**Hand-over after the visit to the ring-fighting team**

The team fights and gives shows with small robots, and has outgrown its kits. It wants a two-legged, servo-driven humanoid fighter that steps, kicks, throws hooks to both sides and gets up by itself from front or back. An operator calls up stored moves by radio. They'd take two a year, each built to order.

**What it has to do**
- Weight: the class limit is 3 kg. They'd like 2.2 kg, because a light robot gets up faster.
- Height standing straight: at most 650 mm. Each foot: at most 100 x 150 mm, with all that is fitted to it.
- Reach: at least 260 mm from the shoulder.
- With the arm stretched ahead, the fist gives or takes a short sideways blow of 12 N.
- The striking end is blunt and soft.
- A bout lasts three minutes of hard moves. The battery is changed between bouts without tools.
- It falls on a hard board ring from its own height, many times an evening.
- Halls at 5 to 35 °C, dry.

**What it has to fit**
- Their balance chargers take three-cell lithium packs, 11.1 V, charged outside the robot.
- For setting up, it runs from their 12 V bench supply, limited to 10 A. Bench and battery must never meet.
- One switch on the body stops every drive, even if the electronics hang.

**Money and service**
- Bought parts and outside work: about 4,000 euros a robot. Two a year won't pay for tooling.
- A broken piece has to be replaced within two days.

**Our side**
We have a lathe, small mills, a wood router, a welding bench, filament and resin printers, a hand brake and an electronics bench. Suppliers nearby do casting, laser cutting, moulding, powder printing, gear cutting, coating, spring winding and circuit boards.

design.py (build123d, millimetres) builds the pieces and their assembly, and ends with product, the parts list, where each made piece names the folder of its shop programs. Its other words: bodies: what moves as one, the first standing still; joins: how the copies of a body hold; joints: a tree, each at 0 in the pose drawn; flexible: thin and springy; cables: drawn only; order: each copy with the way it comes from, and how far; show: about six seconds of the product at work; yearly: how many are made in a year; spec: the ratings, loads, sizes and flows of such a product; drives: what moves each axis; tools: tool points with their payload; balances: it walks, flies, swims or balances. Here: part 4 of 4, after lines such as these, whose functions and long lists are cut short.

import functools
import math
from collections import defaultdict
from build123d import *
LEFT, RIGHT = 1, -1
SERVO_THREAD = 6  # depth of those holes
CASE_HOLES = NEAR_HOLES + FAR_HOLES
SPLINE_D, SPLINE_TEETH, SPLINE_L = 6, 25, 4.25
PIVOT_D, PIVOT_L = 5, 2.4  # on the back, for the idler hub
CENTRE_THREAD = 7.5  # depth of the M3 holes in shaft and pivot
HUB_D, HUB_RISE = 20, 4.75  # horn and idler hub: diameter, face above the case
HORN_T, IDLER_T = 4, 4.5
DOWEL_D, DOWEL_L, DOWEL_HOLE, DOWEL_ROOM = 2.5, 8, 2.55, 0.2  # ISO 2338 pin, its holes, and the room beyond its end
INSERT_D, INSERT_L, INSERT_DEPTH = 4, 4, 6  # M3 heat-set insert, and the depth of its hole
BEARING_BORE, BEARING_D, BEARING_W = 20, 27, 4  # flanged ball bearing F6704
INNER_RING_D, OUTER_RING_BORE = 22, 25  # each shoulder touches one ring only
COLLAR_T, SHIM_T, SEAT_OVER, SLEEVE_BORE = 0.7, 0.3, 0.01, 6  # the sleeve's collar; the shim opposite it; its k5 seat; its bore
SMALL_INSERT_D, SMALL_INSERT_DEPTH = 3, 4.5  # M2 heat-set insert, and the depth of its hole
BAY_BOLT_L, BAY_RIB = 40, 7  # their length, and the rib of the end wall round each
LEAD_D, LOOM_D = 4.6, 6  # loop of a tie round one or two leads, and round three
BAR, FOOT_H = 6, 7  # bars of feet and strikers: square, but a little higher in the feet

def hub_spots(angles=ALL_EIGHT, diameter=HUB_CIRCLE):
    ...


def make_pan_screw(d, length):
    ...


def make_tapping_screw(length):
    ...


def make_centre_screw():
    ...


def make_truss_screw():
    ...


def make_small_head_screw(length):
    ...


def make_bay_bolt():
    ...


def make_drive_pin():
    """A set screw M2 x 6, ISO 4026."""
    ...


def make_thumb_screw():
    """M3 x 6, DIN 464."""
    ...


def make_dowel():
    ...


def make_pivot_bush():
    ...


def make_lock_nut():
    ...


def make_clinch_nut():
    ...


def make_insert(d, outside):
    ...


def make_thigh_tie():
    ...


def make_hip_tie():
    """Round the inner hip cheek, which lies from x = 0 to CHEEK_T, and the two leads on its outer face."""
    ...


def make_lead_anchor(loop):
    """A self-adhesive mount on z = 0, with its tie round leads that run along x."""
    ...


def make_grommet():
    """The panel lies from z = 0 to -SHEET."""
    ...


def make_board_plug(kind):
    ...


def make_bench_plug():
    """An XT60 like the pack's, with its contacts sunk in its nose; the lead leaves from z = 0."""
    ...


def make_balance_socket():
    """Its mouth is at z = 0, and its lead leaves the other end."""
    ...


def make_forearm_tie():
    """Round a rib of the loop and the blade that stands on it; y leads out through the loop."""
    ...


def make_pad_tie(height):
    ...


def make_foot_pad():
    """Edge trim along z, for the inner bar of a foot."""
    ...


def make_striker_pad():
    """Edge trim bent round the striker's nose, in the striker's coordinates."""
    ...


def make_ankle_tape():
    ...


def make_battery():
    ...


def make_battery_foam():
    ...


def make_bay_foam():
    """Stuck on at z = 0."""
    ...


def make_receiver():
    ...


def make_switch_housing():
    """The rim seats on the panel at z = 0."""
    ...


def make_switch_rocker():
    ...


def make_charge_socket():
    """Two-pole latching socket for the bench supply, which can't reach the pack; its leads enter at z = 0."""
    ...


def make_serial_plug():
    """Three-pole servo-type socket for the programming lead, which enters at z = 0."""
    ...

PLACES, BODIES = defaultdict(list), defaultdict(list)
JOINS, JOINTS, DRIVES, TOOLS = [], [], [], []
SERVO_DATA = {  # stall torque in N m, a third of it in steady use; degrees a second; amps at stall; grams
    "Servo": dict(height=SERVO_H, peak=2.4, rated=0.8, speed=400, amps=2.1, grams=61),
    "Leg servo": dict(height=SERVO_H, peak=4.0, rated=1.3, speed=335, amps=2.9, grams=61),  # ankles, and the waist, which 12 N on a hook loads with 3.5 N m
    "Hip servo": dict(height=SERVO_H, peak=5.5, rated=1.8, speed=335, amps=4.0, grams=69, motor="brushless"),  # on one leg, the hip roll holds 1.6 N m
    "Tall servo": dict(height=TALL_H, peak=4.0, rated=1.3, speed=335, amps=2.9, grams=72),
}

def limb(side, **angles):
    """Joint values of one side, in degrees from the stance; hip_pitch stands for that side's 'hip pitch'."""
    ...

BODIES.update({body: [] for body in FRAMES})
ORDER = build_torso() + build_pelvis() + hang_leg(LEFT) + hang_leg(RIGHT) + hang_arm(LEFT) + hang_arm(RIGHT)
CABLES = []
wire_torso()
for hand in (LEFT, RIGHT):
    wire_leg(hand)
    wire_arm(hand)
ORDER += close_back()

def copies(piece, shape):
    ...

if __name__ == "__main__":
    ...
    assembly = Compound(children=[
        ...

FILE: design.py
        *copies("Bench plug", make_bench_plug()),  # Bench plug
        *copies("Balance plug", make_board_plug("Balance plug")),  # Balance plug
        *copies("Balance socket", make_balance_socket()),  # Balance socket
        *copies("Signal plug", make_board_plug("Signal plug")),  # Signal plug
        *copies("Switch plug", make_board_plug("Switch plug")),  # Switch plug
        *copies("Battery", make_battery()),  # Battery
        *copies("Battery foam", make_battery_foam()),  # Battery foam
        *copies("Bay foam", make_bay_foam()),  # Bay foam
        *copies("Receiver", make_receiver()),  # Receiver
        *copies("Switch housing", make_switch_housing()),  # Switch housing
        *copies("Switch rocker", make_switch_rocker()),  # Switch rocker
        *copies("Charge socket", make_charge_socket()),  # Charge socket
        *copies("Serial plug", make_serial_plug()),  # Serial plug
        *copies("Foot pad", make_foot_pad()),  # Foot pad
        *copies("Striker pad", make_striker_pad()),  # Striker pad
        *copies("Ankle tape", make_ankle_tape()),  # Ankle tape
        *copies("Thigh tie", make_thigh_tie()),  # Thigh tie
        *copies("Forearm tie", make_forearm_tie()),  # Forearm tie
        *copies("Hip tie", make_hip_tie()),  # Hip tie
        *copies("Foot tie", make_pad_tie(FOOT_H)),  # Foot tie
        *copies("Striker tie", make_pad_tie(BAR)),  # Striker tie
        *copies("Lead anchor", make_lead_anchor(LEAD_D)),  # Lead anchor
        *copies("Loom anchor", make_lead_anchor(LOOM_D)),  # Loom anchor
        *copies("Grommet", make_grommet()),  # Grommet
        *copies("Centre screw", make_centre_screw()),  # Centre screw
        *copies("Black centre screw", make_centre_screw()),  # Black centre screw
        *copies("Truss screw", make_truss_screw()),  # Truss screw
        *copies("Small head screw 5.5", make_small_head_screw(5.5)),  # Small head screw 5.5
        *copies("Small head screw 6", make_small_head_screw(6)),  # Small head screw 6
        *copies("Screw M2x6", make_pan_screw(2, 6)),  # Screw M2x6
        *copies("Black screw M2x6", make_pan_screw(2, 6)),  # Black screw M2x6
        *copies("Screw M2x8", make_pan_screw(2, 8)),  # Screw M2x8
        *copies("Screw M2x12", make_pan_screw(2, 12)),  # Screw M2x12
        *copies("Screw M2.5x4", make_pan_screw(2.5, 4)),  # Screw M2.5x4
        *copies("Screw M2.5x8", make_pan_screw(2.5, 8)),  # Screw M2.5x8
        *copies("Screw M3x6", make_pan_screw(3, 6)),  # Screw M3x6
        *copies("Bay bolt", make_bay_bolt()),  # Bay bolt
        *copies("Thumb screw", make_thumb_screw()),  # Thumb screw
        *copies("Drive pin", make_drive_pin()),  # Drive pin
        *copies("Tapping screw 9.5", make_tapping_screw(9.5)),  # Tapping screw 9.5
        *copies("Tapping screw 13", make_tapping_screw(13)),  # Tapping screw 13
        *copies("Tapping screw 19", make_tapping_screw(19)),  # Tapping screw 19
        *copies("Dowel", make_dowel()),  # Dowel
        *copies("Pivot bush", make_pivot_bush()),  # Pivot bush
        *copies("Lock nut M2", make_lock_nut()),  # Lock nut M2
        *copies("Clinch nut", make_clinch_nut()),  # Clinch nut
        *copies("Insert M2", make_insert(2, SMALL_INSERT_D)),  # Insert M2
        *copies("Insert M3", make_insert(3, INSERT_D)),  # Insert M3
    ])


# ================================================================ product
YELLOW, BLACK, ALUMINIUM = "#f2b616 plastic", "black plastic", "aluminium"
PITCH = {2: 0.4, 2.5: 0.45, 3: 0.5}


def made(material, finish, *names):
    return {name: {"folder": name.lower().replace(" ", "_"), "material": material, "finish": finish} for name in names}


def thread(d, spots, start, end, male=False):
    return [{"male": male, "d": d, "pitch": PITCH[d], "from": [x, y, start], "to": [x, y, end]} for x, y in spots]


def servo_pieces(kind):
    height, peak, speed, amps, grams = (SERVO_DATA[kind][key] for key in ("height", "peak", "speed", "amps", "grams"))
    name = f"serial bus servo 43 x 32 x {height}, {SERVO_DATA[kind].get('motor', 'coreless')} motor, 11.1 V, {amps} A stalled, metal gears, {peak} N m, {60 / speed:.2f} s per 60 deg, 270 deg"
    holes = [t for s in (1, -1) for t in thread(2, CASE_HOLES, s * height / 2, s * (height / 2 - SERVO_THREAD))]
    pivot, shaft = -height / 2 - PIVOT_L, SPLINE_L - HUB_RISE
    return {
        f"{kind} case": {"bought": name, "material": "PA6-GF30", "finish": BLACK, "grams": grams - 3, "threads": holes + thread(3, [(0, 0)], pivot, pivot + CENTRE_THREAD)},
        f"{kind} output": {"bought": name, "material": "steel", "finish": "steel", "grams": 3, "threads": thread(3, [(0, 0)], shaft, shaft - CENTRE_THREAD)},
    }


def cable_tie_piece(length):
    return {"bought": f"cable tie 2.5 x {length}, nylon, 80 N", "material": "pa66", "finish": BLACK, "grams": 0.3, "flexible": True}


def small_head_screw(length):
    return {"bought": f"precision pan head screw M2 x {length}, head 3 x 0.6, cross recess, locking patch", "material": "steel", "finish": "nickel", "grams": 0.15, "threads": thread(2, [(0, 0)], 0, -length, True)}


def plug_piece(name, finish, grams):
    return {"bought": name, "material": "pa66", "finish": finish, "grams": grams}


CENTRE_SCREW = {"bought": "truss head screw M3 x 6, cross recess, locking patch", "material": "steel", "grams": 0.7, "threads": thread(3, [(0, 0)], 0, -6, True)}
BUS_PLUG = "Molex Nano-Fit plug, three poles at 2.5 mm, keyed and latching, 6.5 A with 0.5 mm2"
TIE_MOUNT = {"bought": "self-adhesive tie mount 9.5 x 9.5, with a cable tie 2.5", "material": "pa66", "finish": BLACK, "grams": 0.4}
BEARING = {"bought": "flanged ball bearing F6704 ZZ, 20 x 27 x 4, flange 28.5 x 0.8, 0.73 kN static", "material": "steel", "finish": "steel"}
ROCKER = {"bought": "rectangular rocker switch 21 x 15, cut-out 19.2 x 13, 1-pole, 6 A", "material": "pa66", "finish": BLACK}
TRIM = {"bought": "rubber edge trim, U section for 6 to 7 mm, cut to length", "material": "rubber EPDM", "finish": "#2b2b2e rubber"}


def arms(pitch, roll, elbow):
    return {**limb(LEFT, shoulder_pitch=pitch, shoulder_roll=roll, elbow=elbow), **limb(RIGHT, shoulder_pitch=pitch, shoulder_roll=roll, elbow=elbow)}


def hook(side):
    """The waist throws one arm round at the opponent, while the other guards."""
    return {"waist": -side * 55, **limb(side, shoulder_pitch=80, shoulder_roll=30, elbow=-25), **limb(-side, shoulder_pitch=50, shoulder_roll=45, elbow=-70)}


def leg(side, roll=0, pitch=0, knee=0, ankle_pitch=0, ankle_roll=0):
    return limb(side, hip_roll=roll, hip_pitch=pitch, knee=knee, ankle_pitch=ankle_pitch, ankle_roll=ankle_roll)


def weight_on(side):
    """The trunk moves over one sole and leans 14 degrees outward, while the other leg stretches to stay on the floor."""
    return {**leg(side, -14, -6, 9, -8, -28), **leg(-side, 11, -41, -80, 39, 21)}


def foot_up(side):
    """With the weight on the other leg, this foot rises by about 40."""
    return limb(side, hip_pitch=-5, knee=0, ankle_pitch=-5)


STANCE = {**leg(LEFT), **leg(RIGHT)}
SHOW = [
    {"move": arms(0, 85, 15), "seconds": 0.5},  # arms out
    {"move": weight_on(LEFT), "seconds": 0.9},
    {"move": foot_up(RIGHT), "seconds": 0.4},
    {"move": limb(RIGHT, hip_pitch=25, knee=-35, ankle_pitch=45), "seconds": 0.3},  # a kick
    {"move": weight_on(LEFT), "seconds": 0.5},
    {"move": STANCE, "seconds": 0.8},
    {"move": weight_on(RIGHT), "seconds": 0.9},
    {"move": foot_up(LEFT), "seconds": 0.4},  # a step
    {"move": weight_on(RIGHT), "seconds": 0.4},
    {"move": {**STANCE, **arms(65, 40, -60)}, "seconds": 0.8},  # on guard
    {"move": hook(LEFT), "seconds": 0.5},
    {"move": hook(RIGHT), "seconds": 0.6},
    {"move": {"waist": 0, **arms(0, 130, 30)}, "seconds": 0.6},  # the winner's salute
    {"move": arms(0, 0, 0), "seconds": 0.7},
]

product = {
    "name": "Servo-driven fighting biped",
    "yearly": 2,  # hand-built for contests
    "pieces": {
        **made("PETG", YELLOW, "Torso frame", "Chest shell", "Head", "Shoulder cap", "Back cover", "Battery hatch", "Shin yoke", "Left foot", "Right foot", "Striker"),
        **made("PETG", BLACK, "Pelvis shell", "Pelvis plate", "Waist pedestal", "Hip lug", "Hip base", "Hip cheek", "Thigh half", "Ankle block", "Ankle plate", "Foot lug", "Twin plate"),
        **made("aluminium 6061-T6", ALUMINIUM, "Fork base", "Fork cheek", "Forearm loop", "Bearing sleeve"),
        **made("aluminium 6061-T6", "black paint", "Bearing housing"),
        **made("aluminium 5052-H32", ALUMINIUM, "Arm plate", "Arm side", "Blade", "Mirrored blade"),
        **made("FR4", "green", "Controller"),
        **servo_pieces("Servo"),
        **servo_pieces("Leg servo"),
        **servo_pieces("Hip servo"),
        **servo_pieces("Tall servo"),
        "Horn": {"bought": "servo horn, disc 20, 25-tooth spline, 8 x M2 on PCD 14", "material": "aluminium", "finish": ALUMINIUM, "grams": 3, "threads": thread(2, hub_spots(), 0, -HORN_T)},
        "Idler hub": {"bought": "servo idler hub, disc 20, 8 x M2 on PCD 14", "material": "acetal (POM)", "finish": BLACK, "grams": 1.6, "threads": thread(2, hub_spots(), 0, -IDLER_T)},
        "Bearing inner": {**BEARING, "grams": 2},
        "Bearing outer": {**BEARING, "grams": 4.3},
        "Bearing shim": {"bought": f"shim ring {BEARING_BORE} x {INNER_RING_D} x {SHIM_T}, steel", "material": "steel", "finish": "steel", "grams": 0.15},
        "Bus plug": plug_piece(BUS_PLUG, BLACK, 0.45),
        "Power plug": plug_piece("XT60 plug, two poles, 60 A peak", YELLOW, 3.3),
        "Port plug": plug_piece(BUS_PLUG, BLACK, 0.45),
        "Bench plug": plug_piece("XT60 plug, two poles, 60 A peak", YELLOW, 3.3),
        "Balance plug": plug_piece("JST XH plug, four poles", "white plastic", 0.3),
        "Balance socket": plug_piece("JST XH socket, four poles, on a balance extension lead", "white plastic", 0.6),
        "Signal plug": plug_piece("JST PH plug, three poles", "white plastic", 0.2),
        "Switch plug": plug_piece("JST PH plug, two poles", "white plastic", 0.15),
        "Battery": {"bought": "lithium polymer battery pack 3S, 11.1 V, 1300 mAh, 45 C, with XT60 lead and balance lead at one end", "material": "lithium polymer", "finish": "#30508c plastic", "grams": 112},
        "Battery foam": {"bought": "self-adhesive foam pad 40 x 20 x 5", "material": "foam", "finish": "black rubber", "grams": 0.5},  # drawn as squeezed, by 30%
        "Bay foam": {"bought": "self-adhesive foam pad 8 x 14 x 4", "material": "foam", "finish": "black rubber", "grams": 0.06},  # drawn as squeezed, by a third
        "Receiver": {"bought": "2.4 GHz radio receiver module, serial output, 5 V 0.2 W", "material": "ABS", "finish": BLACK, "grams": 4},
        "Switch housing": {**ROCKER, "grams": 2.8},
        "Switch rocker": {**ROCKER, "grams": 0.9},
        "Charge socket": {"bought": "two-pole latching socket on a lead, 15 A, inlet for a 12 V bench supply", "material": "pa66", "finish": "white plastic", "grams": 3},
        "Serial plug": {"bought": "three-pole plug on a programming lead", "material": "pa66", "finish": BLACK, "grams": 1},
        "Foot pad": {**TRIM, "grams": 11},
        "Striker pad": {**TRIM, "grams": 12},
        "Ankle tape": {"bought": "paper masking tape 12 mm", "material": "paper", "finish": "#d6c75a paint", "grams": 0.2, "flexible": True},
        "Thigh tie": cable_tie_piece(160),
        "Forearm tie": cable_tie_piece(100),
        "Hip tie": cable_tie_piece(100),
        "Foot tie": cable_tie_piece(100),
        "Striker tie": cable_tie_piece(100),
        "Lead anchor": TIE_MOUNT,
        "Loom anchor": TIE_MOUNT,
        "Grommet": {"bought": "rubber grommet for a 18 mm hole, 18 x 14, 1.5 mm panel", "material": "rubber", "finish": "black rubber", "grams": 1.56, "flexible": True},
        "Centre screw": {**CENTRE_SCREW, "finish": "nickel"},
        "Black centre screw": {**CENTRE_SCREW, "finish": "blackened steel"},
        "Truss screw": {"bought": "truss head screw M2.5 x 5, cross recess, locking patch", "material": "steel", "finish": "blackened steel", "grams": 0.4, "threads": thread(2.5, [(0, 0)], 0, -5, True)},
        **{f"Small head screw {length}": small_head_screw(length) for length in (5.5, 6)},
        # Those of the next screws that go into a horn or into aluminium are set with thread-locker, which no join names
        **{f"Screw {size}": {"bought": f"ISO7045 {size}"} for size in ("M2x6", "M2x8", "M2x12", "M2.5x4", "M2.5x8", "M3x6")},
        "Bay bolt": {"bought": f"pan head machine screw M3 x {BAY_BOLT_L}, head 6 x 2.4, cross recess", "material": "steel", "finish": "zinc steel", "grams": 2.3, "threads": thread(3, [(0, 0)], 0, -BAY_BOLT_L, True)},
        "Black screw M2x6": {"bought": "ISO7045 M2x6", "finish": "blackened steel"},
        **{f"Tapping screw {length}": {"bought": f"TAPPING 2.9x{length}"} for length in (9.5, 13, 19)},
        "Thumb screw": {"bought": "knurled thumb screw M3 x 6, with collar, head 12 x 7.5", "material": "stainless steel 303", "finish": "stainless steel", "grams": 3.5, "threads": thread(3, [(0, 0)], 0, -6, True)},
        "Drive pin": {"bought": "ISO4026 M2x6", "finish": "blackened steel"},
        "Dowel": {"bought": f"ISO2338 {DOWEL_D}x{DOWEL_L}"},
        "Pivot bush": {"bought": "wrapped composite bush 5 x 7 x 5", "material": "steel", "finish": "steel", "grams": 0.71},
        "Lock nut M2": {"bought": "ISO10511 M2"},
        "Clinch nut": {"bought": "CLINCH M2.5"},
        "Insert M2": {"bought": "INSERT M2x4"},
        "Insert M3": {"bought": "INSERT M3x4"},
    },
    "bodies": BODIES,
    "joins": JOINS,
    "joints": JOINTS,
    "drives": DRIVES,
    "tools": TOOLS,
    "balances": True,
    "cables": CABLES,
    "order": ORDER,
    "show": SHOW,
    "spec": {
        "grams": 2200,
        "volts": 11.1,
        "loads": [{"on": tool["on"], "newtons": 12, "way": [-side, 0, 0], "at": tool["at"]} for side, tool in zip((LEFT, RIGHT), TOOLS)],  # a push that takes 2.0 N m at the elbow
    },
}
